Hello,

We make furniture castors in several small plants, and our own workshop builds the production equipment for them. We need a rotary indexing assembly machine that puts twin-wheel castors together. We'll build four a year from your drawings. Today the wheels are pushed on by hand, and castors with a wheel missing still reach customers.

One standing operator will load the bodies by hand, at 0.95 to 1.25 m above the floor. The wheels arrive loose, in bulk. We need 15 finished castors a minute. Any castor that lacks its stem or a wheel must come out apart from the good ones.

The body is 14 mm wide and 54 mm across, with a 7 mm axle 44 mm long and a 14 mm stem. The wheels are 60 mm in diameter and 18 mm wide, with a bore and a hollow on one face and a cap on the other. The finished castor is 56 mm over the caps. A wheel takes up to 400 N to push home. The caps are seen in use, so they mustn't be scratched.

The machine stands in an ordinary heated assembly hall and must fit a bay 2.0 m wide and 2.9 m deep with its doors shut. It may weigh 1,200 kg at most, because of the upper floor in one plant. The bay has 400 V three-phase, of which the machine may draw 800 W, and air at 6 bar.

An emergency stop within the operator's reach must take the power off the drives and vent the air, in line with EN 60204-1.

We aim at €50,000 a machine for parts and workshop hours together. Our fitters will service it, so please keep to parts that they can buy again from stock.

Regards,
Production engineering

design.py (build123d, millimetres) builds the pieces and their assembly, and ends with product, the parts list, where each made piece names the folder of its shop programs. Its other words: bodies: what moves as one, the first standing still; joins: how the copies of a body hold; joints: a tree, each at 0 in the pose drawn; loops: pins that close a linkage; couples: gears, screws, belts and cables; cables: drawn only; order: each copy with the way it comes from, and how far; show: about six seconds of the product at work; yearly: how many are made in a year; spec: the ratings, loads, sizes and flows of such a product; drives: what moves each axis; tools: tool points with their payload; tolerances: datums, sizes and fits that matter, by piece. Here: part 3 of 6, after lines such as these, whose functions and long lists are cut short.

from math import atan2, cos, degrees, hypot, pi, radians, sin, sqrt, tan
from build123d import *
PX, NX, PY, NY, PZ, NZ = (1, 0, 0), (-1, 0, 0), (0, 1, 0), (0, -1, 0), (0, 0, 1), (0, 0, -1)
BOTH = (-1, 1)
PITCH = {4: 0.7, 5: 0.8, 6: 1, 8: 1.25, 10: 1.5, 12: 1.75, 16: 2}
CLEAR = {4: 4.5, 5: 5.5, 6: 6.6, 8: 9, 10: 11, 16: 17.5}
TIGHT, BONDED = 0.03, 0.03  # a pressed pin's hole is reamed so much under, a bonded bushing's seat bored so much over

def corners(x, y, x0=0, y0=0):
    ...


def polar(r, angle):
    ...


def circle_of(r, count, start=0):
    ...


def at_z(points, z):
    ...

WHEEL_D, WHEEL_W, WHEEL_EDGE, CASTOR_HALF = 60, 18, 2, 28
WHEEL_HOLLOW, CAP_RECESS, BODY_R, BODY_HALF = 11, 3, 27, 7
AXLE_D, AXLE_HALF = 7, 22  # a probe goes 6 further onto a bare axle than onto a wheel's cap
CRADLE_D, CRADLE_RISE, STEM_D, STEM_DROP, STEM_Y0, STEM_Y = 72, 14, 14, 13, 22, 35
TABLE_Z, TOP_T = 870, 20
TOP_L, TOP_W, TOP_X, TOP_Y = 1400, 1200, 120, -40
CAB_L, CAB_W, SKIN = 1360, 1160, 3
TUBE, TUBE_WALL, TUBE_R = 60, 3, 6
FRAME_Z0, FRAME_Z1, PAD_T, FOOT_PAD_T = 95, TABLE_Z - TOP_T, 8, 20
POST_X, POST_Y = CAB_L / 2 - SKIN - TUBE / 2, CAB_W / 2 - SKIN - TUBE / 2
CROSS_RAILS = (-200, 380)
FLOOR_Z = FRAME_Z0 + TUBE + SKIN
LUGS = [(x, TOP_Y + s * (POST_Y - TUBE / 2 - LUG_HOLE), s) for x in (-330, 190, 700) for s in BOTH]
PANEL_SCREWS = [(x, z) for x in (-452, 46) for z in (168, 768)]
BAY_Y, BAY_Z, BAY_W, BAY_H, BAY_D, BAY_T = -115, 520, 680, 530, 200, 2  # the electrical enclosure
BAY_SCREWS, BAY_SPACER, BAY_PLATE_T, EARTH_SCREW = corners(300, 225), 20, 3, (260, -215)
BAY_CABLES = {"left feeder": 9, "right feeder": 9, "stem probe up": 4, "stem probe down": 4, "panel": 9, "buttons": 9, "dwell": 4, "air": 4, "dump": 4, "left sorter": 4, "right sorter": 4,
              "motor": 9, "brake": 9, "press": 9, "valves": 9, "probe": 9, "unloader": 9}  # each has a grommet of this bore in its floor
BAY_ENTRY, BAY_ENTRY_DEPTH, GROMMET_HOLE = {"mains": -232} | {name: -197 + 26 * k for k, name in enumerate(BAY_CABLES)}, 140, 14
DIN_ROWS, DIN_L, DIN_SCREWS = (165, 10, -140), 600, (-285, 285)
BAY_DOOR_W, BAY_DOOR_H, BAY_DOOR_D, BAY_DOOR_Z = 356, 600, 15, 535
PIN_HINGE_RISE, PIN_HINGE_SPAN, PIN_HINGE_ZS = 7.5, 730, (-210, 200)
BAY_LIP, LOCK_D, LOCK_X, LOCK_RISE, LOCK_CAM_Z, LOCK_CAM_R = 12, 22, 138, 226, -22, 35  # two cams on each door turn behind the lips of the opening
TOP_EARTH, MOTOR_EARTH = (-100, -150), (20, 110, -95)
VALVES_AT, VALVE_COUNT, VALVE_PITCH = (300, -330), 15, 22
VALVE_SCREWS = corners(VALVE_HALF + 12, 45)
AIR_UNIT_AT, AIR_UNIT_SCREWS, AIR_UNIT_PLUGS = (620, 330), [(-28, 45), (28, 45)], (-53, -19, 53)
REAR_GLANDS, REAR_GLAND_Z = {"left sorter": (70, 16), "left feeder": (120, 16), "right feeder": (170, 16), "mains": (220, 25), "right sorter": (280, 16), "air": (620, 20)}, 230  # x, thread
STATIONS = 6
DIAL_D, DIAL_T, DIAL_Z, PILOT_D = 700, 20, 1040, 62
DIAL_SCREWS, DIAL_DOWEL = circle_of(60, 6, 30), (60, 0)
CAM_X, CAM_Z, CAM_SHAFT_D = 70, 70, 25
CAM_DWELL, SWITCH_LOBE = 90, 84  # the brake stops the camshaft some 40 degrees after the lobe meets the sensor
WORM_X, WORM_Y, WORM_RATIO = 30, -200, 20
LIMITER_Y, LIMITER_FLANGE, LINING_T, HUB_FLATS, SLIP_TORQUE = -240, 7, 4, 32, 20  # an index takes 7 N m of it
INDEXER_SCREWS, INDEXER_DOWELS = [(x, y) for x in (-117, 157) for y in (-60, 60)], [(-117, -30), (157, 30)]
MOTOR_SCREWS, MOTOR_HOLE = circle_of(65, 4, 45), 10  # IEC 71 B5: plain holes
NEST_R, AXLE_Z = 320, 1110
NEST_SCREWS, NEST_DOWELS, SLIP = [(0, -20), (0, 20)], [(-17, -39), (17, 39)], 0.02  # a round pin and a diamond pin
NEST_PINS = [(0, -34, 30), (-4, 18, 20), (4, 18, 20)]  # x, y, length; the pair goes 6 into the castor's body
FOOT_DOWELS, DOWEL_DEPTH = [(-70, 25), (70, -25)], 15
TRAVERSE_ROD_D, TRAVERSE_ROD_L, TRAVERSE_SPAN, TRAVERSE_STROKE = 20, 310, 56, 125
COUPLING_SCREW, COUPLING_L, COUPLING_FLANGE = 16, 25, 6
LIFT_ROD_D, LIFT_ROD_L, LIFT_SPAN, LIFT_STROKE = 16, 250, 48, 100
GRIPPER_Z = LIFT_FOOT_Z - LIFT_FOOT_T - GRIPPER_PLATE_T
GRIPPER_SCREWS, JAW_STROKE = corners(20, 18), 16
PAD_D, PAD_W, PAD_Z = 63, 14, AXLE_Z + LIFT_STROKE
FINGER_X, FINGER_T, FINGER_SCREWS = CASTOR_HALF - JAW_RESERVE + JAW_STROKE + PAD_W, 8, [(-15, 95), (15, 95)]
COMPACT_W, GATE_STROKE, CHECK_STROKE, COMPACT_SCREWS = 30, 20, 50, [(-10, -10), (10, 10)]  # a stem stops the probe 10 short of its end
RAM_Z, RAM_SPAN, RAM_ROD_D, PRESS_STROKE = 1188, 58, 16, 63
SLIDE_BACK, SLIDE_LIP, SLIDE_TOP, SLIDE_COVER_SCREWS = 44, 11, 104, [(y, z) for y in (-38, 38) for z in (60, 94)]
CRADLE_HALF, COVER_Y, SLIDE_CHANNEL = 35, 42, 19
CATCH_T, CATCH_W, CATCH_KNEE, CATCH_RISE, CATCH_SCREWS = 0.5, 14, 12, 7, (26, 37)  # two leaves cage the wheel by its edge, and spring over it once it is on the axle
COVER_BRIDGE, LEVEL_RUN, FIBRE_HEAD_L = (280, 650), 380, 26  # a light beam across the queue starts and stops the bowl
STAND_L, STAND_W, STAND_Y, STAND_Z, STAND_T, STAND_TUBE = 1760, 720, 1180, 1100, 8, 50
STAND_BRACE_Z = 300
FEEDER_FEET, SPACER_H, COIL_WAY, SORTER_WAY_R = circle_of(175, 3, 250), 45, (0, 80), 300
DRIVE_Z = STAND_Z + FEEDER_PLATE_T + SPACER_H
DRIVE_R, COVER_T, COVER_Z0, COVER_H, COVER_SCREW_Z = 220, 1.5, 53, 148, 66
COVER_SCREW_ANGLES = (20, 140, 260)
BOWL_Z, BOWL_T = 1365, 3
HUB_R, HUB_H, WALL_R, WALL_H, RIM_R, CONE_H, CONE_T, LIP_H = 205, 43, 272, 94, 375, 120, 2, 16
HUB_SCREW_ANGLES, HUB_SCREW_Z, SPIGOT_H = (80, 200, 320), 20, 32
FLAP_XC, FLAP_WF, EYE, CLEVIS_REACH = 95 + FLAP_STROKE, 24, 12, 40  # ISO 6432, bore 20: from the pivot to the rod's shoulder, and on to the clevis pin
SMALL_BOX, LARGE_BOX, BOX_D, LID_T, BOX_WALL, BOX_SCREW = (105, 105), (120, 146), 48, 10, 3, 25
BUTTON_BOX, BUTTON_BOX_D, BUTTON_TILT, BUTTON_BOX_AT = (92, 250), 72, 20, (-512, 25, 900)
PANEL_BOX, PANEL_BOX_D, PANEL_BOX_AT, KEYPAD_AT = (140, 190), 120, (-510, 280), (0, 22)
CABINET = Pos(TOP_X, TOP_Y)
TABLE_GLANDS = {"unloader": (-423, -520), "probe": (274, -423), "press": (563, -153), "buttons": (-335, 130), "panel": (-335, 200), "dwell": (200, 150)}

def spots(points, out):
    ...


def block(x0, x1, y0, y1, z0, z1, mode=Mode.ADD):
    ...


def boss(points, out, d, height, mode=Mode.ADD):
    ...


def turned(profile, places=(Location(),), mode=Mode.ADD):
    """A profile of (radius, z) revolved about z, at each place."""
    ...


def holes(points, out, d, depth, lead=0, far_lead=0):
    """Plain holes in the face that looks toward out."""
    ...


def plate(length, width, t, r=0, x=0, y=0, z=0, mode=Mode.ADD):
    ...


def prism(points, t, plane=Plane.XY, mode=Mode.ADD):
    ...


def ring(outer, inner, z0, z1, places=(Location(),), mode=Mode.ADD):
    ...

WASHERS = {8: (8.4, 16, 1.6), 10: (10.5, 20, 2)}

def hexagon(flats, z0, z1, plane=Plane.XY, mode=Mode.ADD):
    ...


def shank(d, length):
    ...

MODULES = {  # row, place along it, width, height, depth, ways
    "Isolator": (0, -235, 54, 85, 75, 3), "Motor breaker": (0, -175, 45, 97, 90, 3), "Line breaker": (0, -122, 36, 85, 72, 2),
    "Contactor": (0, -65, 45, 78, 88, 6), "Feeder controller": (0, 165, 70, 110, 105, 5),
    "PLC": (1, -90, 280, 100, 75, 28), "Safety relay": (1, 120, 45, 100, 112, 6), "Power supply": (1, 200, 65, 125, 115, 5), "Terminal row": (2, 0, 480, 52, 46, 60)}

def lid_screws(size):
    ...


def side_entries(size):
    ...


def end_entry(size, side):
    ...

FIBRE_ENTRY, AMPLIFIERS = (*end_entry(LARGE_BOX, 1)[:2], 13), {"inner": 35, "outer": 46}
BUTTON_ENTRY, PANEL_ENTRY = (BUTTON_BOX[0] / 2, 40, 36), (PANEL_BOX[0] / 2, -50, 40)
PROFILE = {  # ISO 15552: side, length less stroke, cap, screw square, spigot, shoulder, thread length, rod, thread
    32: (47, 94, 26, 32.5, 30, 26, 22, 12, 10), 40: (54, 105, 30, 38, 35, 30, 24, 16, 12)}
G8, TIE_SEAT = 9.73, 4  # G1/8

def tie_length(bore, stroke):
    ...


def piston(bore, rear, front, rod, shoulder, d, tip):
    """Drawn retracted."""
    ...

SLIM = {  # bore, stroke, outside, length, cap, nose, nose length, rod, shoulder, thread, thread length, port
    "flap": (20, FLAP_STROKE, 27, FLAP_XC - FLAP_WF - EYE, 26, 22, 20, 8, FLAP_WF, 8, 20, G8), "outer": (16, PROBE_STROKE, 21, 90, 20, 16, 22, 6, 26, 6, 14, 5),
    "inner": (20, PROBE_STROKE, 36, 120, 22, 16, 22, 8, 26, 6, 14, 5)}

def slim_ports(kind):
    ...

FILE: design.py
def make_slim_cylinder(kind):
    bore, _, outside, length, cap, nose, nose_l, rod, *_, port = SLIM[kind]
    with BuildPart() as body:
        if kind == "inner":
            plate(outside, outside, length, 4, z=-length)
            for s in BOTH:
                block(-3, 3, s * (outside / 2 - 3), s * outside / 2, cap - length, -cap, Mode.SUBTRACT)
        else:
            r, tube = outside / 2, bore / 2 + 1.2
            turned([(0, -length), (r, -length), (r, cap - length), (tube, cap - length + 1), (tube, -cap - 1), (r, -cap), (r, 0), (0, 0)])
            for x, y, z in slim_ports(kind):
                boss([(0, y, z)], PX, port + 4, x)
            prism([(-8, -length), (8, -length), (8, -length - EYE - 9, 7), (-8, -length - EYE - 9, 7)], 2 * min(8, r - 5), Plane.XZ.offset(-min(8, r - 5)))
            holes([(0, 8, -length - EYE)], PY, 8.02, 16)
        boss([(0, 0, 0)], PZ, nose, nose_l)
        holes([(0, 0, -cap)], PZ, bore, length - 2 * cap)
        holes([(0, 0, nose_l)], PZ, rod + 0.1, nose_l + cap)
        holes(slim_ports(kind), PX, port, 8 if port == G8 else 5)
    return body.part


def make_slim_rod(kind):
    bore, stroke, _, length, cap, _, _, rod, shoulder, d, threaded, _ = SLIM[kind]
    with BuildPart() as part:
        piston(bore, cap - length, -cap - stroke, rod, shoulder, d, shoulder + threaded)
    return part.part


def make_band_switch(kind):
    seat = SLIM[kind][0] / 2 + 1.2
    with BuildPart() as switch:
        if kind == "inner":
            block(-3, 3, 15, 21, -13, 13)
        else:
            ring(2 * seat + 3, 2 * seat, -5, 5)
            block(0.6 - seat, seat - 0.6, -2 * seat, 0, -5, 5, Mode.SUBTRACT)
            block(-2 * seat, 2 * seat, -2 * seat, -0.5 * seat, -5, 5, Mode.SUBTRACT)
            block(-6, 6, seat, seat + 11, -5, 5)
            block(-4, 4, seat + 3, seat + 11, -14, 14)
    return switch.part


COMPACT_BASE, COMPACT_SEAT = 28, 25.5


def compact_ports(stroke):
    return [(COMPACT_W / 2, 0, -7), (COMPACT_W / 2, 0, 7 - COMPACT_BASE - stroke)]


def make_compact_cylinder(stroke):
    length = COMPACT_BASE + stroke
    with BuildPart() as body:
        plate(COMPACT_W, COMPACT_W, length, 2, z=-length)
        for s in BOTH:
            block(-2, 2, s * (COMPACT_W / 2 - 2.5), s * COMPACT_W / 2, -length, 0, Mode.SUBTRACT)
        holes([(0, 0, -12)], PZ, 16, stroke + 10)
        holes([(0, 0, 0)], PZ, 8.1, 12)
        holes(at_z(corners(*COMPACT_SCREWS[1]), 0), PZ, CLEAR[4], length)
        holes(at_z(corners(*COMPACT_SCREWS[1]), -length), NZ, 7.6, length - COMPACT_SEAT)
        holes(compact_ports(stroke), PX, 5, 5)
    return body.part


def make_slot_switch():
    with BuildPart() as switch:
        block(0, 3.5, -2, 2, -11, 11)
    return switch.part


def make_compact_rod(stroke):
    with BuildPart() as rod:
        turned([(0, -22 - stroke), (7.95, -22 - stroke), (7.95, -12 - stroke), (4, -12 - stroke), (4, 0.5), (0, 0.5)])
        holes([(0, 0, 0.5)], PZ, 5, 10)
    return rod.part


ELBOW = {G8: (7, 14, 20, 20), 5: (4, 10, 15, 15)}  # thread length, body, height, spout


def make_elbow(port, ways=(1,)):
    threaded, body, high, spout = ELBOW[port]
    with BuildPart() as elbow:
        turned([(0, -threaded), (port / 2, -threaded), (port / 2, 0), (body / 2 - 1, 0), (body / 2 - 1, 4), (body / 2, 4), (body / 2, high), (body / 4, high), (body / 4, high + 4), (0, high + 4)])
        hexagon(body - 1, 0, 3.5)
        for s in ways:
            boss([(0, 0, high - 6)], (s, 0, 0), 9.6, spout)
            holes([(s * spout, 0, high - 6)], (s, 0, 0), 6, 10)
    return elbow.part


def make_rod_coupling():
    with BuildPart() as coupling:
        plate(20, 2 * COUPLING_SCREW + 12, COUPLING_FLANGE, 5)
        boss([(0, 0, 0)], PZ, 21, COUPLING_L - 8)
        hexagon(17, COUPLING_L - 8, COUPLING_L)
        holes([(0, 0, COUPLING_L)], PZ, 10, 18)
        holes([(0, s * COUPLING_SCREW, COUPLING_FLANGE) for s in BOTH], PZ, CLEAR[5], COUPLING_FLANGE)
    return coupling.part


def make_clevis():
    """DIN 71752, 8 x 16; its origin lies on the pin."""
    with BuildPart() as clevis:
        prism([(-8, -20), (8, -20), (8, 10, 6), (-8, 10, 6)], 16, Plane.XZ.offset(-8))
        boss([(0, 0, -32)], PZ, 14, 12)
        block(-8, 8, -4, 4, -16, 10, Mode.SUBTRACT)
        holes([(0, 0, -32)], NZ, 8, 16)
        holes([(0, 8, 0)], PY, 8, 16)
    return clevis.part


def make_clevis_pin():
    with BuildPart() as pin:
        turned([(0, -10), (3.5, -10), (4, -9), (4, 8), (6, 8), (6, 10.5), (0, 10.5)])
    return pin.part


# The gripper: x is the jaws' way, z = 0 its top face. Each jaw has its own piston, so that a castor with one wheel is gripped where it lies.
GRIPPER_HALF, GRIPPER_W, GRIPPER_H, JAW_RODS = 30, 54, 44, [(9, -14), (-9, -32)]
GRIPPER_PORTS = [(x, GRIPPER_W / 2, -14) for x in (-16, 16)]


def make_gripper_body():
    with BuildPart() as body:
        block(-GRIPPER_HALF, GRIPPER_HALF, -GRIPPER_W / 2, GRIPPER_W / 2, -GRIPPER_H, 0)
        holes([(GRIPPER_HALF, s * y, z) for y, z in JAW_RODS for s in BOTH], PX, 8.06, 2 * GRIPPER_HALF)
        for s in BOTH:
            holes([(JAW_STROKE, s * JAW_RODS[0][0], JAW_RODS[0][1])], PX, 16, 2 * JAW_STROKE)
        for z in (-34, -28):
            block(-GRIPPER_HALF, GRIPPER_HALF, GRIPPER_W / 2 - 3, GRIPPER_W / 2, z - 2, z + 2, Mode.SUBTRACT)
        holes(at_z(GRIPPER_SCREWS, 0), PZ, 5, 9)
        holes(GRIPPER_PORTS, PY, 5, 5)
    return body.part


def make_gripper_jaw():
    lug = PAD_Z + FINGER_SCREWS[0][1] - GRIPPER_Z
    with BuildPart() as jaw:
        block(GRIPPER_HALF + JAW_STROKE, FINGER_X + FINGER_T, -22, 22, -GRIPPER_H, -1)
        block(GRIPPER_HALF + JAW_STROKE, FINGER_X, -22, 22, lug - 8, -GRIPPER_H)
        block(FINGER_X - 12, FINGER_X, -22, 22, lug - 8, -GRIPPER_H - 1)
        boss([(JAW_STROKE + 1 - GRIPPER_HALF, y, z) for y, z in JAW_RODS], PX, 8, 2 * GRIPPER_HALF - 1)
        boss([(0, JAW_RODS[0][0], JAW_RODS[0][1])], PX, 15.9, JAW_STROKE)  # piston
        holes([(FINGER_X + FINGER_T, y, z) for y in (-11, 11) for z in (-12, -32)], PX, 11, 3)
        holes([(FINGER_X, y, lug) for y, _ in FINGER_SCREWS], PX, 5, 10)
    return jaw.part



INDEXER_HALF, INDEXER_X0, INDEXER_X1, INDEXER_H, INDEXER_WALL = 85, -95, 135, 126, 12
FLANGE_Z = DIAL_Z - DIAL_T - TABLE_Z
CAM_HALF, FOLLOWER_D, TURRET_R, FOLLOWER_R = 30, 19, 38, 50
FOLLOWER_ANGLES = [(k + 0.5) * 360 / STATIONS for k in range(STATIONS)]  # in the dwell, two lie on the flanks of the cam's rib
CAM_AXIS = Location(Plane((CAM_X, 0, CAM_Z), x_dir=PX, z_dir=PY))


def make_indexer_housing():
    with BuildPart() as housing:
        plate(INDEXER_X1 - INDEXER_X0, 2 * INDEXER_HALF, INDEXER_H - 6, 10, (INDEXER_X0 + INDEXER_X1) / 2)
        plate(INDEXER_X1 - INDEXER_X0 + 70, 2 * INDEXER_HALF - 16, 15, 10, (INDEXER_X0 + INDEXER_X1) / 2)
        boss([(0, 0, 0)], PZ, 160, INDEXER_H)
        block(INDEXER_X0 + INDEXER_WALL, INDEXER_X1 - INDEXER_WALL, INDEXER_WALL - INDEXER_HALF, INDEXER_HALF - INDEXER_WALL, INDEXER_WALL, 106, Mode.SUBTRACT)
        block(INDEXER_X1 - INDEXER_WALL, INDEXER_X1, -55, 55, 32, 104, Mode.SUBTRACT)
        holes([(0, 0, INDEXER_H)], PZ, 130, 16)
        holes([(0, 0, INDEXER_H)], PZ, 118, 30)
        holes([(CAM_X, INDEXER_HALF, CAM_Z)], PY, 70, 2 * INDEXER_HALF)
        holes(at_z(INDEXER_SCREWS, 15), PZ, CLEAR[10], 15)
        holes(at_z(INDEXER_DOWELS, 15), PZ, 8 + SLIP, 15)
        boss([(0, 0, INDEXER_WALL)], PZ, 38, 60)  # oil dam in the hollow output
    return housing.part


def make_indexer_side_cover():
    with BuildPart() as cover:
        plate(136, 92, 6, 6)
        boss([(x, y, 6) for x in (-61, 0, 61) for y in (-40, 40)], PZ, 8.5, 4)
        boss([(0, 10, 6)], PZ, 22, 4)  # sight glass
        hexagon(14, 6, 11, Plane((30, -24, 0)))  # drain plug
    return cover.part


def make_indexer_top_ring():
    with BuildPart() as clamp:
        ring(160, 116, 0, 6)
        holes(at_z(circle_of(72, 8), 6), PZ, 8, 2)
    return clamp.part


def make_crossed_roller_ring(inner):
    """RB 9016: 90 x 130 x 16."""
    with BuildPart() as race:
        turned([(45, 0), (54, 0), (54, 2), (48, 8), (54, 14), (54, 16), (45, 16)] if inner else [(65, 0), (56, 0), (56, 2), (62, 8), (56, 14), (56, 16), (65, 16)])
    return race.part


def make_crossed_rollers():
    with BuildPart() as rollers:
        turned([(48.05, 8), (55, 1.05), (61.95, 8), (55, 14.95)])
    return rollers.part

def make_turret():
    with BuildPart() as turret:
        turned([(20, 52), (TURRET_R, 52), (TURRET_R, 105), (48, 105), (48, 110), (45, 110), (45, INDEXER_H), (50, INDEXER_H), (50, FLANGE_Z - 16), (75, FLANGE_Z - 16),
                (75, FLANGE_Z), (PILOT_D / 2 - 0.01, FLANGE_Z), (PILOT_D / 2 - 0.01, FLANGE_Z + 5), (PILOT_D / 2 - 1, FLANGE_Z + 6), (20, FLANGE_Z + 6)])
        for angle in FOLLOWER_ANGLES:
            out = (*polar(1, angle), 0)
            holes([(out[0] * TURRET_R, out[1] * TURRET_R, CAM_Z)], out, 10, 15)
        holes(at_z(DIAL_SCREWS, FLANGE_Z), PZ, 10, 16)
        holes([(*DIAL_DOWEL, FLANGE_Z)], PZ, 8 - TIGHT, 12)
    return turret.part


def make_cam_follower():
    with BuildPart() as follower:
        turned([(0, TURRET_R - 15), (5, TURRET_R - 15), (5, TURRET_R), (FOLLOWER_D / 2, TURRET_R), (FOLLOWER_D / 2, FOLLOWER_R - 1), (FOLLOWER_D / 2 - 1, FOLLOWER_R), (0, FOLLOWER_R)])
    return follower.part


def turret_angle(cam):
    """A cycloidal index; the camshaft's angle counts from the middle of the dwell."""
    turns, rest = divmod(cam, 360)
    share = min(max((rest - CAM_DWELL / 2) / (360 - CAM_DWELL), 0), 1)
    return (turns + share - sin(2 * pi * share) / (2 * pi)) * 360 / STATIONS


def make_globoidal_cam():
    """Along z; the rib is straight through the dwell, and winds on by one station in the rest of the turn."""
    waist = TURRET_R + 2.5
    with BuildPart() as cam:
        with BuildSketch(Plane.XZ):
            with Locations((CAM_SHAFT_D / 2, -CAM_HALF)):
                Rectangle(34 - CAM_SHAFT_D / 2, 2 * CAM_HALF, align=Align.MIN)
            with Locations((CAM_X, 0)):
                Circle(waist, mode=Mode.SUBTRACT)
        revolve(axis=Axis.Z)
        sections = []
        for angle in range(-580, 221, 10):
            turn, rate = FOLLOWER_ANGLES[0] + turret_angle(angle), turret_angle(angle + 0.5) - turret_angle(angle - 0.5)
            swing = Rot(0, 0, -angle) * Pos(-CAM_X, 0, 0) * Rot(0, -turn, 0)
            flank = [(r, (FOLLOWER_D / 2 + 0.03) * hypot(1, rate * r / (CAM_X - r * cos(radians(turn))))) for r in (34, FOLLOWER_R + 1.5)]
            sections.append(Wire.make_polygon([(swing * Pos(r, 0, z)).position for r, z in [(r, -z) for r, z in flank] + flank[::-1]]))
        add(Solid.make_loft(sections), mode=Mode.SUBTRACT)
    return cam.part


def make_camshaft():
    r = CAM_SHAFT_D / 2
    with BuildPart() as shaft:
        turned([(0, -284), (r - 1, -284), (r, -283), (r, WORM_Y + 36), (17.5, WORM_Y + 36), (17.5, WORM_Y + 42), (r, WORM_Y + 42), (r, -64), (16, -64), (16, -42), (20, -42), (20, -CAM_HALF), (r, -CAM_HALF), (r, CAM_HALF), (20, CAM_HALF), (20, 42), (16, 42), (16, 64),
                (r, 64), (r, 123), (r - 1, 124), (0, 124)])  # with the worm wheel's thrust collar and the cam's two lock nuts
        block(0, r + 3, -4, 4, -280, -253)  # the limiter's key
    return shaft.part


def make_taper_bearing(cone):
    """30205: 25 x 52 x 16.25."""
    with BuildPart() as race:
        turned([(12.5, 0), (22.95, 0), (19.95, 15), (12.5, 15)] if cone else [(26, 3.25), (22.35, 3.25), (19.75, 16.25), (26, 16.25)])
    return race.part


def make_bearing_cover():
    with BuildPart() as cover:
        turned([(26, 66), (35, 66), (35, INDEXER_HALF), (46, INDEXER_HALF), (46, INDEXER_HALF + 8), (20, INDEXER_HALF + 8), (20, 80.25), (26, 80.25)])
        holes(at_z(circle_of(40, 4, 45), INDEXER_HALF + 8), PZ, 8, 2)
    return cover.part


REDUCER_HALF = 35


def make_reducer_housing():
    """Its origin lies on the worm's axis; the flange is IEC 71 B5."""
    wheel = CAM_X - WORM_X
    with BuildPart() as housing:
        turned([(0, 0), (80, 0), (80, 10), (52, 10), (30, 24), (0, 24)])
        plate(122, 2 * REDUCER_HALF, 98, 5, 15, z=22)
        for s in BOTH:
            for x0, x1, z0, z1 in ((-40, -24, 30, 112), (-18, -4, 30, 62), (-18, -4, 80, 112)):
                block(x0, x1, s * (REDUCER_HALF - 5), s * REDUCER_HALF, z0, z1, Mode.SUBTRACT)  # ribs
        boss([(wheel, -REDUCER_HALF - 2, CAM_Z)], PY, 76, 2 * REDUCER_HALF + 2)
        for x0, x1, half in ((-48, 0, 13), (-13, 13, 46)):
            block(wheel + x0, wheel + x1, -REDUCER_HALF - 2, 5 - REDUCER_HALF, CAM_Z - half, CAM_Z + half)  # machined pads
        holes([(wheel + x, -REDUCER_HALF - 2, CAM_Z + z) for x, z in circle_of(42, 4)[1:]], NY, 5, 6)
        boss([(wheel, REDUCER_HALF, CAM_Z)], PY, 46, -WORM_Y - REDUCER_HALF - INDEXER_HALF - 8)
        boss([(wheel, -WORM_Y - INDEXER_HALF - 18, CAM_Z)], PY, 92, 10)
        boss([(wheel, -16, CAM_Z)], PY, 67, 32, Mode.SUBTRACT)
        holes([(wheel, -REDUCER_HALF - 2, CAM_Z)], NY, 36.1, -2 * WORM_Y)
        holes([(0, 0, 0)], NZ, 32, 45)
        holes([(0, 0, 0)], NZ, 26, 114)
        holes([(0, 0, 0)], NZ, 110, 3.5)
        holes(at_z(MOTOR_SCREWS, 10), PZ, CLEAR[8], 10)
    return housing.part


def make_worm_wheel():
    """It runs free on the camshaft, and drives the limiter's flange by two flats."""
    bore, seat = CAM_SHAFT_D / 2 + 0.03, LIMITER_Y - WORM_Y
    with BuildPart() as wheel:
        turned([(bore, seat - LIMITER_FLANGE + 0.5), (18, seat - LIMITER_FLANGE + 0.5), (18, -10), (32.4, -10), (30.3, 0), (32.4, 10), (18, 10), (18, 36), (bore, 36)])
        for s in BOTH:
            block(s * HUB_FLATS / 2, s * 20, -20, 20, seat - LIMITER_FLANGE, seat, Mode.SUBTRACT)
    return wheel.part


def make_worm():
    with BuildPart() as worm:
        turned([(7, 4), (10, 4), (10, 45), (11.5, 45), (11.5, 47), (7, 47), (7, 52), (9, 54), (9, 86), (7, 88), (7, 100), (5, 100), (5, 110), (0, 110), (0, 32), (7, 32)])
        block(0, 9.3, -2.5, 2.5, 4, 30, Mode.SUBTRACT)
    return worm.part


def make_limiter_flange():
    with BuildPart() as flange:
        ring(74, 36.06, 0, LIMITER_FLANGE)
        for s in BOTH:
            block(s * (HUB_FLATS / 2 + 0.03), s * 20, -10, 10, 0, LIMITER_FLANGE)
    return flange.part


def make_torque_limiter():
    """Keyed hub, pressure plate, disc springs and setting nut, as one; it presses the lining on the flange."""
    face = LIMITER_FLANGE + LINING_T
    with BuildPart() as limiter:
        turned([(12.5, face), (35, face), (35, 18), (29, 18), (29, 23), (32, 23), (32, 36), (30, 38), (17, 38), (17, 44), (12.5, 44)])
        block(0, 15.8, -4, 4, 0, 44, Mode.SUBTRACT)
        holes(at_z(circle_of(24, 4, 20), 38), PZ, 5, 5)
    return limiter.part


def make_motor_frame():
    """It hangs under its flange face, z = 0."""
    with BuildPart() as frame:
        turned([(8, 3), (55, 3), (55, 0), (80, 0), (80, -10), (54, -10), (54, -30), (60, -34), (60, -190), (8, -190), (8, -186), (17.5, -186), (17.5, -175), (55, -175), (55, -38),
                (17.5, -14), (17.5, -3), (8, -3)])
        with BuildSketch(Plane.XY.offset(-180)):
            with PolarLocations(64, 21, 130, 294):
                Rectangle(11, 3)
        extrude(amount=140)
        block(-38, 38, 56, 110, -140, -50)  # terminal box with the brake's rectifier
        holes(at_z(MOTOR_SCREWS, 0), PZ, MOTOR_HOLE, 10)
        holes([MOTOR_EARTH], PY, 6, 12)
    return frame.part


def make_motor_stator():
    with BuildPart() as stator:
        turned([(33, -142), (37, -142), (37, -165), (50, -165), (50, -142), (55, -142), (55, -72), (50, -72), (50, -50), (37, -50), (37, -72), (33, -72)])
    return stator.part


def make_motor_rotor():
    with BuildPart() as rotor:
        turned([(0, 30), (7, 30), (7, 0), (7.5, 0), (7.5, -14), (10, -14), (10, -72), (32.7, -72), (32.7, -142), (10, -142), (10, -175), (7.5, -175), (7.5, -191), (40, -191), (40, -197),
                (7.5, -197), (7.5, -240), (16, -240), (16, -254), (56, -254), (56, -257), (0, -257)])  # with the brake's disc and the fan's back
        block(0, 9, -2.5, 2.5, 6, 28)
        with BuildSketch(Plane.XY.offset(-254)):
            with PolarLocations(35, 8):
                Rectangle(41, 2)
        extrude(amount=14)
    return rotor.part


def make_motor_brake():
    with BuildPart() as brake:
        turned([(42, -190), (50, -190), (50, -232), (14, -232), (14, -197.2), (42, -197.2)])
    return brake.part


def make_fan_cowl():
    with BuildPart() as cowl:
        turned([(60, -182), (68, -182), (68, -262), (60, -270), (0, -270), (0, -268), (59, -268), (66, -261), (66, -186), (60, -186)])
        holes(at_z(circle_of(22, 6) + circle_of(44, 12), -270), NZ, 10, 2)
    return cowl.part



BASE_Z0, BASE_Z1, DISC_Z0, DISC_Z1, LEAF_R, LEAF_SLANT, MAGNET_Z, AIR_GAP = 25, 80, 188, BOWL_Z - DRIVE_Z, 180, 30, 160, 0.7
BOWL_SWING = 0.12  # degrees each way at 50 Hz; the leaves lift the bowl 0.22 with it, which is 2.2 g, and the wheels hop on at about 80 mm a second
SPIGOT_R = HUB_R - BOWL_T - 0.1


def make_feeder_base():
    with BuildPart() as base:
        boss([(0, 0, BASE_Z0)], PZ, 2 * DRIVE_R, BASE_Z1 - BASE_Z0)
        holes([(*COIL_WAY, BASE_Z1)], PZ, 20, BASE_Z1)
        for a in COVER_SCREW_ANGLES:
            holes([(*polar(DRIVE_R, a), COVER_SCREW_Z)], (*polar(1, a), 0), 5, 14)
    return base.part


def make_rubber_foot():
    with BuildPart() as foot:
        turned(shank(8, 12) + [(4, 0), (22, 0), (20, BASE_Z0 / 2), (22, BASE_Z0), (0, BASE_Z0)])
    return foot.part


def make_leaf_pack():
    with BuildPart() as pack:
        block(-20, 20, -3, 3, -50, 50)
        for s in BOTH:
            hexagon(17, 3, 11, Plane((0, 0, s * 36), z_dir=(0, -s, 0)))
    return pack.part


def make_spring_block():
    a, low = radians(LEAF_SLANT), (BASE_Z1 - DISC_Z0) / 2
    face = lambda z: (-3 / cos(a) - z * tan(a), z)
    with BuildPart() as seat:
        prism([face(low), face(-22), (-35, -22), (-35, low)], 40, Plane.YZ.offset(-20))
    return seat.part


def make_feeder_magnet():
    with BuildPart() as magnet:
        block(-60, 60, -25, 25, BASE_Z1, MAGNET_Z)
        for s in BOTH:
            block(s * 20, s * 42, -25, 25, BASE_Z1 + 22, MAGNET_Z, Mode.SUBTRACT)
    return magnet.part


def make_feeder_coil():
    with BuildPart() as coil:
        plate(82, 92, 52, 16, z=BASE_Z1 + 22)
        plate(40, 50, 52, z=BASE_Z1 + 22, mode=Mode.SUBTRACT)
    return coil.part


def make_feeder_top():
    with BuildPart() as top:
        boss([(0, 0, DISC_Z0)], PZ, 2 * HUB_R, DISC_Z1 - DISC_Z0)
        block(-60, 60, -25, 25, MAGNET_Z + AIR_GAP, DISC_Z0)  # armature
        ring(2 * SPIGOT_R, 2 * SPIGOT_R - 40, DISC_Z1, DISC_Z1 + SPIGOT_H)
        for a in HUB_SCREW_ANGLES:
            holes([(*polar(SPIGOT_R, a), DISC_Z1 + HUB_SCREW_Z)], (*polar(1, a), 0), 8, 21)
    return top.part


# The work ---------------------------------------------------------------------------------------------------------

def make_castor_wheel():
    """Its bore and its hollow open toward -z; the cap has only a shallow recess and the core pin's small hole."""
    r, half, floor = WHEEL_D / 2, WHEEL_W / 2, AXLE_HALF - CASTOR_HALF + WHEEL_W / 2
    hollow = [(AXLE_D / 2 + 1, -half), (7, -half), (7.5, WHEEL_HOLLOW - half), (25, WHEEL_HOLLOW - half), (25.5, -half), (r - WHEEL_EDGE, -half), (r, WHEEL_EDGE - half)]
    cap = [(r, half - WHEEL_EDGE), (r - WHEEL_EDGE, half), (23, half), (22, half - CAP_RECESS), (9, half - CAP_RECESS), (8, half), (1.5, half)]
    with BuildPart() as wheel:
        turned([(1.5, floor), (AXLE_D / 2, floor), (AXLE_D / 2, 1 - half), *hollow, *cap])
    return wheel.part


def make_castor():
    """As it lies in a nest, +y is up and the stem points along -x."""
    gap = CASTOR_HALF - WHEEL_W
    with BuildPart() as castor:
        boss([(0, 0, -BODY_HALF)], PZ, 2 * BODY_R, 2 * BODY_HALF)
        boss([(0, CRADLE_RISE, -BODY_HALF)], PZ, CRADLE_D, 2 * BODY_HALF, Mode.INTERSECT)
        holes([(-y, -10, -x) for x, y, _ in NEST_PINS[1:]], PY, 4.4, 12)
        block(-30, -21, -STEM_DROP, 0, -6, 6)
        boss([(-STEM_Y0 - 0.5, -STEM_DROP, 0)], NX, STEM_D - 0.2, 30)
        boss([(0, 0, -gap)], PZ, 12, 2 * gap)
        boss([(0, 0, -AXLE_HALF)], PZ, AXLE_D, 2 * AXLE_HALF)
        with Locations(*[Rot(a, 0, 0) * Pos(0, 0, gap + WHEEL_W / 2) for a in (0, 180)]):
            add(make_castor_wheel())
    return castor.part


# Pieces: material and finish of what is made; name, finish and mass of what is bought -------------------------------

STEEL, SHEET, SHAFT, ALU, INOX = "mild steel S235", "steel DC01", "hardened shaft steel", "aluminium 6061-T6", "stainless steel 304"
BLUE, BLACK, PALE, GREY, GREEN = "#0868d0 paint", "#1b1c1e paint", "#d3d0c6 paint", "#bfc3cc plastic", "#62c88a plastic"
OXIDE, GOLD, ANODISED, BOWL_BLUE = "blackened steel", "#e69a12 anodised", "#1b1c1e anodised", "#0658b0 paint"
pieces = {}


def made(material, finish, *names, **more):
    for name in names:
        pieces[name] = {"folder": name.lower().replace(" ", "_"), "material": material, "finish": finish, **more}


def bought(name, what, finish, material, grams, threads=(), **more):
    pieces[name] = {"bought": what, "finish": finish, "material": material, "grams": grams, **more} | ({"threads": list(threads)} if threads else {})


def threads(points, out, d, length, pitch=None, male=False):
    return [{"male": male, "d": d, "pitch": pitch or PITCH[d], "from": list(p), "to": list(Vector(p) - Vector(out) * length)} for p in points]


def planned(name, *listed):
    pieces[name]["threads"] = [t for group in listed for t in group]


made(STEEL, BLUE, "Cabinet post", "Cabinet long rail", "Cabinet short rail", "Cabinet pad", "Top lug", "Front skin", "Rear skin", "Right skin", "Left skin", "Floor sheet",
     "Front panel", "Front door", "Stand leg", "Stand long rail", "Stand short rail", "Stand pad", "Stand top", "Trough", "Flap", "Flap hub", "Flap block", "Crank", "Eye block")
made(SHEET, PALE, "Enclosure", "Front enclosure door", "Rear enclosure door", "Overlap strip")
made("galvanised steel DX51D", "zinc steel", "Mounting plate")
made(STEEL, "steel", "Top plate")
made(STEEL, OXIDE, "Button wedge", "Switch cam", "Switch bracket", "Column foot", "Station foot", "Unloader column", "Column rib", "Mount plate", "Finger", "Probe column", "Check column",
     "Probe hanger", "Inner nose plate", "Outer nose plate", "Sensor block", "Check bar", "Press side plate", "Hold down rail", "Feeder plate", "Chute prop")
made("spring steel", OXIDE, "Wheel catch", flexible=True)
made(STEEL, BLACK, "Track plate", "Upper rail", "Lower rail", "Track cover")
made(ALU, GOLD, "Nest")
made(ALU, "aluminium", "Traverse block", "Lift block", "Carrier plate", "Lift foot", "Track post")
made(ALU, ANODISED, "Dial", "Gripper plate", "Press base", "Press bridge", "Ram plate", "Press slide", "Slide cover", "Post base", "Post clamp")
made(SHAFT, "chrome", "Traverse rod", "Lift rod", "Press rod")
made("stainless steel 303", "stainless steel", "Plate pin", "Probe socket", "Gate pin", "Stem probe", "Feeder spacer", "Flap shaft")
made("brass C360", "brass", "Probe tip", "Jet nozzle")
made("acetal (POM)", "white plastic", "Grip pad")
made(INOX, "stainless steel", "Drive cover")
made(INOX, BOWL_BLUE, "Bowl hub", "Bowl step", "Bowl dome", "Bowl wall", "Left bowl cone", "Right bowl cone", "Left spiral", "Right spiral", "Wiper", "Sort arm")
made("PA12", "black plastic", "Left twist", "Right twist", "Left runway", "Right runway")
made("HDPE", GREEN, "Upper liner", "Lower liner", "Flap liner")
planned("Probe socket", threads([(0, 0, 0)], NZ, 6, 12))
planned("Press slide", threads([(0, RAM_Z - AXLE_Z, SLIDE_BACK)], PZ, 12, 21, 1.25), threads(at_z(SLIDE_COVER_SCREWS, -SLIDE_LIP), NZ, 5, 13),
        *[threads([(s * CRADLE_HALF, 0, z) for z in CATCH_SCREWS], (s, 0, 0), 4, 11) for s in BOTH])
for name in ("Gate pin", "Stem probe"):
    planned(name, threads([(0, 0, -2)], PZ, 5, 7, male=True))

bought("Levelling foot", "levelling foot M16 x 100, pad 80", "zinc steel", "steel", 620, threads([(0, 0, 130)], PZ, 16, 98, male=True))
bought("Hinge frame leaf", "polyamide hinge 72 x 76, offset 3", "black plastic", "PA6-GF30", 45)
bought("Hinge door leaf", "polyamide hinge 72 x 76, offset 3", "black plastic", "PA6-GF30", 35)
bought("Door handle", "bridge handle 94, M6 inserts", "black plastic", "PA6-GF30", 55, threads([(0, s * 47, 0) for s in BOTH], NZ, 6, 12))
bought("Hinge pin", "weld-on hinge 80 x 12, pin half", PALE, STEEL, 45)
bought("Hinge socket", "weld-on hinge 80 x 12, socket half", PALE, STEEL, 30)
GROMMETS = {9: "Grommet", 4: "Small grommet"}
for bore, name in GROMMETS.items():
    bought(name, f"membrane grommet IP54 for a 14 hole and cables to {bore}", "black rubber", "rubber", 1)
bought("Door gasket", "self-adhesive foam sealing strip 12 x 18, closed-cell EPDM", "black rubber", "foam", 35)
bought("Meeting seal", "self-adhesive foam sealing strip 11 x 4.5, closed-cell EPDM", "black rubber", "foam", 4)
bought("Plate spacer", "threaded spacer M6 x 20", "zinc steel", "steel", 9, threads([(0, 0, 20)], PZ, 6, 20))
bought("Diamond pin", "diamond locating pin 8 x 24", "steel", "steel", 8)
bought("Indexer diamond pin", "diamond locating pin 8 x 30", "steel", "steel", 10)
bought("Nest diamond pin", "diamond locating pin 5 x 40", "steel", "steel", 5)
pieces["Bowl screw, thread lock"] = {"bought": "ISO4762 M8x16", "finish": "zinc steel"}
bought("Door magnet", "block magnet 30 x 10 x 3, NdFeB N42, holds 45 N", "chrome", STEEL, 7)
bought("Weld stud", "earthing weld stud M6 x 12, with a flange of 14", "copper", STEEL, 4, threads([(0, 0, 12)], PZ, 6, 11, male=True))
bought("Weld nut", "hexagon weld nut DIN 929, M6", BLUE, STEEL, 3, threads([(0, 0, 5)], PZ, 6, 5))
LOCK = "quarter-turn lock for a double-bit key, with friction spring"
bought("Lock body", LOCK, "chrome", "zinc", 35, threads([(0, 0, 0)], PZ, LOCK_D, 18, 1.5, True))
bought("Lock body nut", "nut M22 x 1.5 for a quarter-turn lock", "zinc steel", "steel", 10, threads([(0, 0, 4.5)], PZ, LOCK_D, 4.5, 1.5))
bought("Lock insert", LOCK, "chrome", "zinc", 15, threads([(0, 0, LOCK_CAM_Z)], NZ, 5, 8))
bought("Lock cam", "cam 35 for a quarter-turn lock", "zinc steel", "steel", 17)
bought("Earth lug", "ring terminal M6 for 2.5 mm2", "zinc steel", "copper", 2)
bought("Lock washer", "serrated lock washer DIN 6798 M6", "zinc steel", "steel", 0.5)
pieces["Earth stud"] = {"bought": "ISO4762 M6x12", "finish": "zinc steel"}
bought("DIN rail", "DIN rail 35 x 7.5 x 600", "zinc steel", "steel", 200)
for name, what, grams in (("Isolator", "isolator 3-pole 400 V 16 A", 200), ("Motor breaker", "motor breaker 400 V 0.63-1 A", 280), ("Line breaker", "circuit breaker 2-pole 230 V C6", 220),
                          ("Contactor", "four-pole contactor 400 V 9 A with mirror contact, coil 24 V with varistor", 480), ("Power supply", "power supply 230 V to 24 V 5 A 120 W", 700),
                          ("Feeder controller", "vibratory feeder controller 230 V 3 A, enable input 24 V", 600), ("PLC", "PLC 24 V, 32 inputs, 24 outputs", 900),
                          ("Safety relay", "two-channel safety relay 24 V with feedback loop", 250), ("Terminal row", "row of 60 terminal blocks 2.5 mm2", 600)):
    bought(name, what + ", DIN rail clip", GREY, "PA6", grams)
bought("Valve terminal", "valve terminal 24 V 1 W: thirteen 5/2 solenoid valves, one with a pilot check plate and two with regulator plates, and two double 3/2 valves", "aluminium", "aluminium", 2800)
bought("Air unit", "filter, regulator and lubricator 6 bar with monitored dual dump valve 24 V and pressure switch", "aluminium", "aluminium", 1300)


def box_threads(size, depth):
    return threads(at_z(lid_screws(size), depth), PZ, 4, 14)


for name, size in (("Junction box", SMALL_BOX), ("Large junction box", LARGE_BOX)):
    bought(name, f"junction box {size[0]} x {size[1]} x 58", GREY, "ABS", 130, box_threads(size, BOX_D) + threads(side_entries(size), NX, 12, BOX_WALL, 1.5)
           + [t for s in BOTH for t in threads([end_entry(size, s)], (0, s, 0), 16, BOX_WALL, 1.5)] + threads([FIBRE_ENTRY] * (size == LARGE_BOX), PY, 12, BOX_WALL, 1.5))
    bought(name + " lid", f"lid for box {size[0]} x {size[1]}", GREY, "ABS", 55)
bought("Terminal strip", "double-deck terminal strip, 14 ways, self-adhesive base", "white plastic", "PA6", 25)
bought("Blanking plug", "blanking plug M16 x 1.5", GREY, "PA6", 2, threads([(0, 0, 0)], PZ, 16, 6, 1.5, True))
bought("Button box", "push-button box 92 x 250", GREY, "aluminium", 620, box_threads(BUTTON_BOX, BUTTON_BOX_D) + threads([BUTTON_ENTRY], PX, 16, BOX_WALL, 1.5))
bought("Button box lid", "lid for box 92 x 250", GREY, "aluminium", 200)
bought("Panel box", "operator panel box 140 x 190", GREY, "aluminium", 1100, box_threads(PANEL_BOX, PANEL_BOX_D) + threads([PANEL_ENTRY], PX, 16, BOX_WALL, 1.5))
bought("Panel box lid", "lid for box 140 x 190", GREY, "aluminium", 240)
bought("Keypad", "membrane keypad 24 V, 16 keys, self-adhesive", "#9aa89c plastic", "PET", 30)
for name, what, finish in (("Red button", "illuminated push button 22 mm 24 V, red", "#c82828 plastic"), ("Green button", "illuminated push button 22 mm 24 V, green", "#0c7858 plastic"),
                           ("Selector", "selector switch 22 mm 24 V", "#303234 plastic"), ("Emergency stop button", "emergency stop switch 22 mm, two channels 24 V", "#e02424 plastic")):
    bought(name, what + ", with clamp ring", finish, "PA6", 40)
bought("Stop legend", "emergency stop legend disc 60", "#e8d020 plastic", "PVC", 3)
GLANDS = {16: ("Gland M16", "Lock nut"), 20: ("Hose gland", "Hose gland nut"), 25: ("Mains gland", "Mains gland nut")}
for d, (gland, nut) in GLANDS.items():
    bought(nut, f"lock nut M{d} x 1.5 for a cable gland", GREY, "PA6", d // 8, threads([(0, 0, 4.5)], PZ, d, 4.5, 1.5))
    if d > 16:
        bought(gland, f"cable gland M{d} x 1.5", "white plastic", "PA6", d - 10, threads([(0, 0, 0)], PZ, d, 8, 1.5, True))
bought("Cable tie", "cable tie 4 x 100", "black plastic", "PA6", 1)
bought("Large cable tie", "cable tie 4 x 140", "black plastic", "PA6", 1)
bought("Mains plug", "CEE plug 400 V 16 A, five poles", "#c82828 plastic", "PA6", 180)
bought("Air plug", "quick-coupling plug with push-in port for 10 mm tube", "brass", "brass", 40)
bought("Tube clip", "P-clip 28", "#55585a plastic", "steel", 9)
bought("Dwell sensor", "inductive sensor M12 x 1, range 4 mm, 24 V PNP", "chrome", "brass", 30, threads([(0, 0, 42)], PZ, 12, 42, 1, True))
bought("Stem sensor", "optical sensor M8 x 1 with background suppression, 24 V PNP", "chrome", "brass", 15, threads([(0, 0, 42)], PZ, 8, 42, 1, True))
bought("Face sensor", "optical sensor M8 x 1 with background suppression, short body, 24 V PNP", "chrome", "brass", 12, threads([(0, 0, 26)], PZ, 8, 26, 1, True))
bought("Fibre head", "through-beam fibre-optic head M4, with 2 m of 2.2 fibre", "chrome", "brass", 3, threads([(0, 0, FIBRE_HEAD_L - 4)], PZ, 4, FIBRE_HEAD_L - 4, male=True))
bought("Fibre amplifier", "fibre-optic sensor amplifier 24 V PNP, self-adhesive base", "black plastic", "PC", 20)
bought("Ball bushing 20", "linear ball bushing 20 x 32 x 42, sealed", "steel", "steel", 90)
bought("Ball bushing 16", "linear ball bushing 16 x 26 x 36, sealed", "steel", "steel", 55)
bought("Press bush", "graphite-plugged bronze bush 16 x 22 x 50", "bronze", "bronze", 70)
bought("Grease nipple", "grease nipple M6, DIN 71412", "zinc steel", "steel", 4, threads([(0, 0, 0)], PZ, 6, 6, male=True))
bought("Flap bush", "sintered bronze bush 10 x 14 x 12", "bronze", "bronze", 6)
bought("Shoulder screw", "shoulder screw ISO 7379, 8 x 16, M6", "steel", "steel", 14, threads([(0, 0, 0)], PZ, 6, 11, male=True))
bought("Shaft collar", "shaft collar 10, DIN 705", "zinc steel", "steel", 17, threads([(0, 10, 5)], PY, 5, 5))
bought("Clevis", "clevis DIN 71752, 8 x 16", "zinc steel", "steel", 36, threads([(0, 0, -32)], NZ, 8, 16))
bought("Clevis pin", "clevis pin 8 with spring clip", "zinc steel", "steel", 9)
bought("Rod coupling", "floating rod coupling M10 x 1.25 with flange", "zinc steel", "steel", 70, threads([(0, 0, COUPLING_L)], PZ, 10, 18, 1.25))
bought("Elbow G8", "push-in elbow G1/8 for 6 mm tube, with flow control", "chrome", "brass", 25, threads([(0, 0, 0)], PZ, G8, 7, 0.907, True))
bought("Elbow M5", "push-in elbow M5 for 6 mm tube, with flow control", "chrome", "brass", 10, threads([(0, 0, 0)], PZ, 5, 4, male=True))
bought("Tee M5", "push-in branch tee M5 for 6 mm tube", "chrome", "brass", 12, threads([(0, 0, 0)], PZ, 5, 4, male=True))
for name, holder in (("Cylinder switch", "clamp for a 5 mm slot"), ("Slot switch", "clamp for a 4 mm slot"), ("Inner probe switch", "clamp for a 6 mm slot"),
                     ("Outer probe switch", "snap-on holder for bore 16"), ("Flap switch", "snap-on holder for bore 20")):
    bought(name, "magnetic position sensor 24 V PNP, with " + holder, "black plastic", "PA6", 1 if name == "Slot switch" else 3)

PROFILE_CYLINDERS = {"Traverse": (32, TRAVERSE_STROKE), "Lift": (32, LIFT_STROKE), "Press": (40, PRESS_STROKE)}
for name, (bore, stroke) in PROFILE_CYLINDERS.items():
    side, _, cap, square, _, shoulder, threaded, _, d = PROFILE[bore]
    what = f"pneumatic cylinder ISO 15552, bore {bore}, stroke {stroke}, 6 bar, cushioned, magnetic piston"
    port = threads([(side / 2, 0, -cap / 2)], PX, G8, 8, 0.907)
    bought(name + " barrel", what, "aluminium", "aluminium", 400)
    bought(name + " front cap", what, BLACK, "aluminium", 4 * bore, port + threads(at_z(corners(square / 2, square / 2), 0), PZ, 6, cap))
    bought(name + " rear cap", what, BLACK, "aluminium", 4 * bore, port)
    bought(name + " tie bolt", what, "zinc steel", "steel", 40, threads([(0, 0, 14 - tie_length(bore, stroke))], PZ, 6, 14, male=True))
    bought(name + " cap insert", what, "#f05a1e plastic", "PA6", 4)
    bought(name + " piston rod", what, "chrome", "steel", 8 * bore, threads([(0, 0, shoulder + threaded)], PZ, d, threaded, 1.25, True))
SLIM_CYLINDERS = {"Flap": "flap", "Outer probe": "outer", "Inner probe": "inner"}
for name, kind in SLIM_CYLINDERS.items():
    bore, stroke, _, _, _, nose, nose_l, _, shoulder, d, threaded, port = SLIM[kind]
    what = f"pneumatic cylinder, bore {bore}, stroke {stroke:.0f}, 6 bar, magnetic piston"
    bought(name + " cylinder", what, "aluminium", "aluminium", 9 * bore,
           (threads([(0, 0, nose_l)], PZ, nose, nose_l, 1.5, True) if kind != "flap" else []) + threads(slim_ports(kind), PX, port, *((8, 0.907) if port == G8 else (5,))))
    bought(name + " piston rod", what, "chrome", "steel", 3 * bore, threads([(0, 0, shoulder + threaded)], PZ, d, threaded, male=True))
for name, stroke in (("Gate", GATE_STROKE), ("Check", CHECK_STROKE)):
    what = f"compact pneumatic cylinder, bore 16, stroke {stroke}, 6 bar, magnetic piston"
    bought(name + " cylinder", what, "aluminium", "aluminium", 90, threads(compact_ports(stroke), PX, 5, 5))
    bought(name + " piston rod", what, "chrome", "steel", 25, threads([(0, 0, 0.5)], PZ, 5, 10))
GRIPPER = "pneumatic gripper actuator, two jaws of 16 stroke, each on its own piston of bore 16, 6 bar"
bought("Gripper body", GRIPPER, "aluminium", "aluminium", 330, threads(at_z(GRIPPER_SCREWS, 0), PZ, 5, 9) + threads(GRIPPER_PORTS, PY, 5, 5))
bought("Gripper jaw", GRIPPER, "aluminium", "aluminium", 130, threads([(FINGER_X, y, PAD_Z + z - GRIPPER_Z) for y, z in FINGER_SCREWS], PX, 5, 10))

INDEXER = "globoidal cam indexer, 6 stops, 270 degree cam, 130 N m, with worm gearbox 20:1"
for name, finish, material, grams in (("Indexer housing", "#a4c896 paint", "cast iron", 12500), ("Indexer side cover", "#a4c896 paint", "steel", 600), ("Indexer top ring", "steel", "steel", 450),
                                      ("Turret bearing outer ring", "steel", "steel", 330), ("Turret bearing rollers", "chrome", "steel", 160), ("Turret bearing inner ring", "steel", "steel", 260),
                                      ("Turret seal", "black rubber", "rubber NBR", 20), ("Cam follower", "steel", "steel", 35), ("Globoidal cam", "steel", "steel", 850),
                                      ("Camshaft", "steel", "steel", 1900), ("Camshaft bearing cup", "steel", "steel", 55), ("Camshaft bearing cone", "chrome", "steel", 100),
                                      ("Camshaft cover", "#a4c896 paint", "cast iron", 480), ("Camshaft seal", "black rubber", "rubber NBR", 8), ("Reducer housing", "#1468b4 paint", "aluminium", 2200),
                                      ("Worm wheel", "bronze", "bronze", 620), ("Worm", "steel", "steel", 160), ("Worm bearing", "steel", "steel", 20), ("Input bearing", "steel", "steel", 20)):
    bought(name, INDEXER, finish, material, grams)
bought("Turret", INDEXER, "steel", "steel", 4600, threads(at_z(DIAL_SCREWS, FLANGE_Z), PZ, 10, 16))
LIMITER = f"friction torque limiter for the worm gearbox, {SLIP_TORQUE} N m, bore 25, keyed, with clamp hub"
for name, finish, material, grams in (("Limiter flange", "steel", "steel", 180), ("Limiter lining", "#4a4038 plastic", "bakelite", 20), ("Torque limiter", "steel", "steel", 620)):
    bought(name, LIMITER, finish, material, grams)
MOTOR = "three-phase brake motor IEC 71 B5, 400 V 250 W 1400 rpm 1.7 N m, brake 4 N m"
bought("Motor frame", MOTOR, "#1468b4 paint", "aluminium", 2100, threads([MOTOR_EARTH], PY, 6, 12))
for name, finish, grams in (("Motor stator", "copper", 3000), ("Motor rotor", "steel", 2200), ("Motor bearing", "steel", 45), ("Motor brake", OXIDE, 1400), ("Motor fan cowl", "#1468b4 paint", 300)):
    bought(name, MOTOR, finish, "steel", grams)
FEEDER = "electromagnetic vibratory feeder drive, 230 V 50 Hz 160 W"
bought("Feeder base", FEEDER, BLACK, "cast iron", 59000, [t for a in COVER_SCREW_ANGLES for t in threads([(*polar(DRIVE_R, a), COVER_SCREW_Z)], (*polar(1, a), 0), 5, 14)])
bought("Feeder top", FEEDER, BOWL_BLUE, "aluminium", 8200, [t for a in HUB_SCREW_ANGLES for t in threads([(*polar(SPIGOT_R, a), DISC_Z1 + HUB_SCREW_Z)], (*polar(1, a), 0), 8, 20)])
bought("Feeder foot", FEEDER, "black rubber", "rubber NR", 70, threads([(0, 0, 0)], PZ, 8, 12, male=True))
bought("Feeder leaf spring", FEEDER, OXIDE, "spring steel", 200)
bought("Feeder spring block", FEEDER, BLACK, "steel", 450)
bought("Feeder magnet", FEEDER, "steel", "steel", 2700)
bought("Feeder coil", FEEDER, "copper", "copper", 1500)
bought("Castor wheel", "castor wheel 60 x 18", "white plastic", "PA6", 22)
bought("Castor", "twin-wheel castor 60", "#8c96a0 plastic", "PA6", 80)


# Assembly, in its order -------------------------------------------------------------------------------------------

# Screws, rod ends and pins on the moving bodies and on the feeders are set with medium thread lock.
places, bodies, joins, order = {}, {"frame": []}, [], []
bench = [order]
STANDARD = {"Cap screw": "ISO4762", "Sunk screw": "ISO10642", "Button screw": "ISO7380", "Hex bolt": "ISO4017", "Set screw": "ISO4026", "Thin nut": "ISO4035",
            "Nut": "ISO4032", "Nyloc nut": "ISO7040", "Washer": "ISO7089", "Dowel": "ISO2338", "Gland": "GLAND"}

FINISHES = {"Cap screw": "zinc steel", "Gland": "white plastic"}


def way_of(frame, direction=PZ):
    """A frame's direction in the product."""
    return [round(v, 6) for v in (frame * Pos(direction)).position - frame.position]


def copy(piece, at, body="frame"):
    kind, _, size = piece.rpartition(" ")
    if kind in STANDARD:
        pieces[piece] = {"bought": f"{STANDARD[kind]} {size}"} | ({"finish": FINISHES[kind]} if kind in FINISHES else {})
    places.setdefault(piece, []).append(at)
    bodies.setdefault(body, []).append(name := f"{piece}-{len(places[piece])}")
    return name


def step(names, way, travel, then=()):
    """then: further straight moves on the way out."""
    way_in = {"path": [[v * travel for v in way], *map(list, then)]} if then else {"from": list(way), "travel": travel}
    bench[-1].append({"put": list(names)} | (way_in if bench[-1] else {}))
    return names


def put(piece, at, way=PZ, travel=60, body="frame", then=(), **fast):
    """One copy in a step of its own; fast: how it is joined, and to what."""
    name, = step([copy(piece, at, body)], way, travel, then)
    joins.extend([name, other, how] for how, others in fast.items() for other in ([others] if isinstance(others, str) else others))
    return name


def fit(piece, frame, points, out, body="frame", travel=None, then=(), **fast):
    """Screws, nuts and pins at points of a frame, each coming in along its own axis."""
    length = piece.rpartition("x")[2]
    names = step([copy(piece, frame * at, body) for at in spots(points, out)], way_of(frame, out), travel or (float(length) + 5 if length.isdigit() else 30), then)
    joins.extend([name, other, how] for name in names for how, others in fast.items() for other in ([others] if isinstance(others, str) else others))
    return names


def bolt_down(d, length, frame, points, z):
    fit(f"Washer M{d}", frame, at_z(points, z), PZ)
    fit(f"Cap screw M{d}x{length}", frame, at_z(points, z + WASHERS[d][2]), PZ)


def pin_down(size, frame, points, *through):
    """Dowels into the table, or into whatever lies under the frame's z = 0."""
    return fit("Dowel " + size, frame, at_z(points, -DOWEL_DEPTH), PZ, press=through)


def begin():
    bench.append([])


def mount(group, way=PZ, travel=100, then=()):
    """What was built aside since begin() goes in as one."""
    steps = bench.pop()
    step(["@" + group], way, travel, then)
    bench[-1].insert(-1, {"group": group, "steps": steps})


def frame_at(origin, x, z):
    return Location(Plane(origin, x_dir=x, z_dir=z))


def spot(frame, *point):
    return (frame * Pos(*point)).position


def tube_frame(frame, piece, x, y, z0, z1, lows):
    """Four posts on pads with long and short rails between them; gives the posts and the rails by height."""
    post, long_rail, short_rail, pad = piece
    side = TUBE if frame is CABINET else STAND_TUBE
    posts, pads, rails = {}, [], {}
    for sx in BOTH:
        for sy in BOTH:
            posts[sx, sy] = put(post, frame * Pos(sx * x, sy * y, (z0 + z1) / 2), PZ, 1100)
    for z in (z1 - side / 2, *lows):
        for s in BOTH:
            rails[z, 0, s] = put(long_rail, frame * Pos(0, s * y, z) * Rot(0, 90, 0), (0, s, 0), 100, weld=[posts[-1, s], posts[1, s]])
            rails[z, s, 0] = put(short_rail, frame * Pos(s * x, 0, z) * Rot(90, 0, 0), (s, 0, 0), 100, weld=[posts[s, -1], posts[s, 1]])
    for (sx, sy), name in posts.items():
        put(pad, frame * Pos(sx * x, sy * y, z0 - FOOT_PAD_T), NZ, 40, weld=name)
    return posts, rails


def level(frame, x, y):
    fit("Thin nut M16", frame, at_z(corners(x, y), FRAME_Z0 - FOOT_PAD_T), NZ)
    step([copy("Levelling foot", frame * Pos(p)) for p in corners(x, y)], NZ, 80)


earths = {}


def earth_point(name, at, welded_to=None, body="frame", then=()):
    """A lug on a bare spot, under a nut on a weld stud or under a screw in a tapped hole."""
    stack = [("Lock washer", 1), ("Earth lug", 2), ("Nut M6", 3)] if welded_to else [("Lock washer", 0), ("Earth lug", 1), ("Earth stud", 2)]
    if welded_to:
        put("Weld stud", at, way_of(at), 20, body, then, weld=welded_to)
    for piece, z in stack:
        put(piece, at * Pos(0, 0, z), way_of(at), 20, body, then)
    earths[name] = [spot(at, 0, 15, z) for z in (45, 8)]


# Cabinet
FRONT = frame_at((0, TOP_Y - CAB_W / 2 + SKIN, 0), PX, NY)
REAR = frame_at((0, TOP_Y + CAB_W / 2 - SKIN, 0), NX, PY)
LEFT = frame_at((TOP_X - CAB_L / 2 + SKIN, 0, 0), NY, NX)
RIGHT = frame_at((TOP_X + CAB_L / 2 - SKIN, 0, 0), PY, PX)
BAY = LEFT * Pos(-BAY_Y, BAY_Z, -BAY_D - BAY_T)
BAY_HINGES = {"front": (-1, LEFT * Pos(PIN_HINGE_SPAN / 2 - BAY_Y, BAY_DOOR_Z, SKIN + PIN_HINGE_RISE)), "rear": (1, LEFT * Pos(-PIN_HINGE_SPAN / 2 - BAY_Y, BAY_DOOR_Z, SKIN + PIN_HINGE_RISE))}
HIGH, LOW = FRAME_Z1 - TUBE / 2, FRAME_Z0 + TUBE / 2

posts, rails = tube_frame(CABINET, ("Cabinet post", "Cabinet long rail", "Cabinet short rail", "Cabinet pad"), POST_X, POST_Y, FRAME_Z0, FRAME_Z1, [LOW])
put("Floor sheet", CABINET * Pos(0, 0, FLOOR_Z - SKIN), NY, 1300, weld=[rails[LOW, 0, s] for s in BOTH])
cross_rails = [put("Cabinet short rail", Pos(x, TOP_Y, HIGH) * Rot(90, 0, 0), PZ, 100, weld=[rails[HIGH, 0, s] for s in BOTH]) for x in CROSS_RAILS]
for name, y in (("rail for the top", TOP_EARTH[1]), ("rail for the motor", TOP_EARTH[1] + 90)):
    earth_point(name, frame_at((CROSS_RAILS[0], y, FRAME_Z1 - TUBE), PX, NZ), cross_rails[0], then=[(0, -1300, 0)])
for x, y, s in LUGS:
    put("Top lug", Pos(x, y, FRAME_Z1 - PAD_T) * Rot(0, 0, 90 - 90 * s), PZ, 60, weld=rails[HIGH, 0, s])
begin()
left_skin = put("Left skin", LEFT)
enclosure = put("Enclosure", BAY, PX, 60, weld=left_skin)
earth_point("enclosure", BAY * frame_at((BAY_W / 2, -215, 150), PZ, NX), enclosure, then=[(-300, 0, 0)])
for _, hinge in BAY_HINGES.values():
    for z in PIN_HINGE_ZS:
        put("Hinge pin", hinge * Pos(0, z), NX, 30, weld=left_skin)
mount("left wall", NX, 260)
joins += [[left_skin, posts[-1, s], "weld"] for s in BOTH]
put("Right skin", RIGHT, PX, weld=[posts[1, s] for s in BOTH])
earth_point("rear skin", REAR * Pos(0, STAND_BRACE_Z, SKIN), put("Rear skin", REAR, PY, weld=[posts[s, 1] for s in BOTH]))
front_skin = put("Front skin", FRONT, NY, weld=[posts[s, -1] for s in BOTH])
fit("Weld nut", FRONT, at_z(PANEL_SCREWS, 0), NZ, travel=70, then=[(0, 0, 800)], weld=front_skin)
level(CABINET, POST_X, POST_Y)

# Controls and valves
VALVES, AIR_UNIT = Pos(*VALVES_AT, FLOOR_Z), Pos(*AIR_UNIT_AT, FLOOR_Z)
for piece, at, screws in (("Air unit", AIR_UNIT, AIR_UNIT_SCREWS), ("Valve terminal", VALVES, VALVE_SCREWS)):
    put(piece, at, PZ, 60, then=[(430 - at.position.X, 0, 0), (0, -1100, 0)])
    fit("Cap screw M6x25", at, at_z(screws, 10), PZ)
    fit("Nyloc nut M6", at, at_z(screws, -SKIN), NZ, travel=70, then=[(0, -1300, 0)])
for x, d in REAR_GLANDS.values():
    fit(GLANDS[d][0], REAR, [(-x, REAR_GLAND_Z, SKIN)], PZ)
    fit(GLANDS[d][1], REAR, [(-x, REAR_GLAND_Z, 0)], NZ, travel=20, then=[(0, -100, 100)])
for bore, piece in GROMMETS.items():
    fit(piece, BAY, [(BAY_ENTRY[name], -BAY_H / 2 - BAY_T, BAY_ENTRY_DEPTH) for name, d in BAY_CABLES.items() if d == bore], PY)
fit("Mains gland", BAY, [(BAY_ENTRY["mains"], -BAY_H / 2 - BAY_T, BAY_ENTRY_DEPTH)], NY, travel=15, then=[(400, 0, 0), (0, 0, 800)])
fit("Mains gland nut", BAY, [(BAY_ENTRY["mains"], -BAY_H / 2, BAY_ENTRY_DEPTH)], PY)
CONTROLS = BAY * Pos(0, 0, BAY_T + BAY_SPACER)
fit("Plate spacer", BAY, at_z(BAY_SCREWS, BAY_T), PZ, travel=260)
fit("Button screw M6x10", BAY, at_z(BAY_SCREWS, 0), NZ)
begin()
put("Mounting plate", CONTROLS)
earth_point("mounting plate", CONTROLS * Pos(*EARTH_SCREW, BAY_PLATE_T))
fit("Nut M6", CONTROLS, [(*EARTH_SCREW, 0)], NZ)
din_rails = [put("DIN rail", CONTROLS * Pos(0, y, BAY_PLATE_T), NX, 30) for y in DIN_ROWS]
fit("Button screw M5x12", CONTROLS, [(x, y, BAY_PLATE_T + 1) for x in DIN_SCREWS for y in DIN_ROWS], PZ)
fit("Nyloc nut M5", CONTROLS, [(x, y, 0) for x in DIN_SCREWS for y in DIN_ROWS], NZ)
for name, (row, x, width, *_) in MODULES.items():
    for k in range({"Contactor": 3, "Feeder controller": 2}.get(name, 1)):
        put(name, CONTROLS * Pos(x + k * (width + 6), DIN_ROWS[row], BAY_PLATE_T), NX, 130, snap=din_rails[row])
mount("controls", NX, 260)
fit("Button screw M6x10", CONTROLS, at_z(BAY_SCREWS, BAY_PLATE_T), PZ)
TABLE = Pos(0, 0, TABLE_Z)
top_plate = put("Top plate", Pos(0, 0, FRAME_Z1))
fit("Cap screw M8x16", Pos(), [(x, y, FRAME_Z1 - PAD_T) for x, y, _ in LUGS], NZ, travel=150, then=[(0, -1300, 0)])
earth_point("top plate", frame_at((*TOP_EARTH, FRAME_Z1), PX, NZ), then=[(0, 0, -130), (0, -1300, 0)])
fit("Gland M16", TABLE, [(*at, 0) for name, at in TABLE_GLANDS.items() if name != "press"], PZ)

# Index drive
CAM, WORM = TABLE * CAM_AXIS, TABLE * Pos(WORM_X, WORM_Y)
begin()
unit = [copy("Indexer housing", TABLE), copy("Indexer side cover", TABLE * frame_at((INDEXER_X1, 0, 68), PY, PX)), copy("Indexer top ring", TABLE * Pos(0, 0, INDEXER_H)),
        copy("Turret bearing outer ring", TABLE * Pos(0, 0, INDEXER_H - 16)), copy("Turret bearing rollers", TABLE * Pos(0, 0, INDEXER_H - 16)), copy("Turret seal", TABLE * Pos(0, 0, INDEXER_H + 0.5)),
        copy("Turret", TABLE, "dial"), copy("Turret bearing inner ring", TABLE * Pos(0, 0, INDEXER_H - 16), "dial"),
        *[copy("Cam follower", TABLE * Rot(0, 0, angle) * Pos(0, 0, CAM_Z) * Rot(0, 90, 0), "dial") for angle in FOLLOWER_ANGLES],
        copy("Camshaft", CAM, "camshaft"), copy("Globoidal cam", CAM, "camshaft"), copy("Worm wheel", CAM * Pos(0, 0, WORM_Y), "worm wheel"),
        copy("Reducer housing", WORM), copy("Worm", WORM, "worm"), copy("Worm bearing", WORM * Pos(0, 0, 100.1)), copy("Input bearing", WORM * Pos(0, 0, 37.95))]
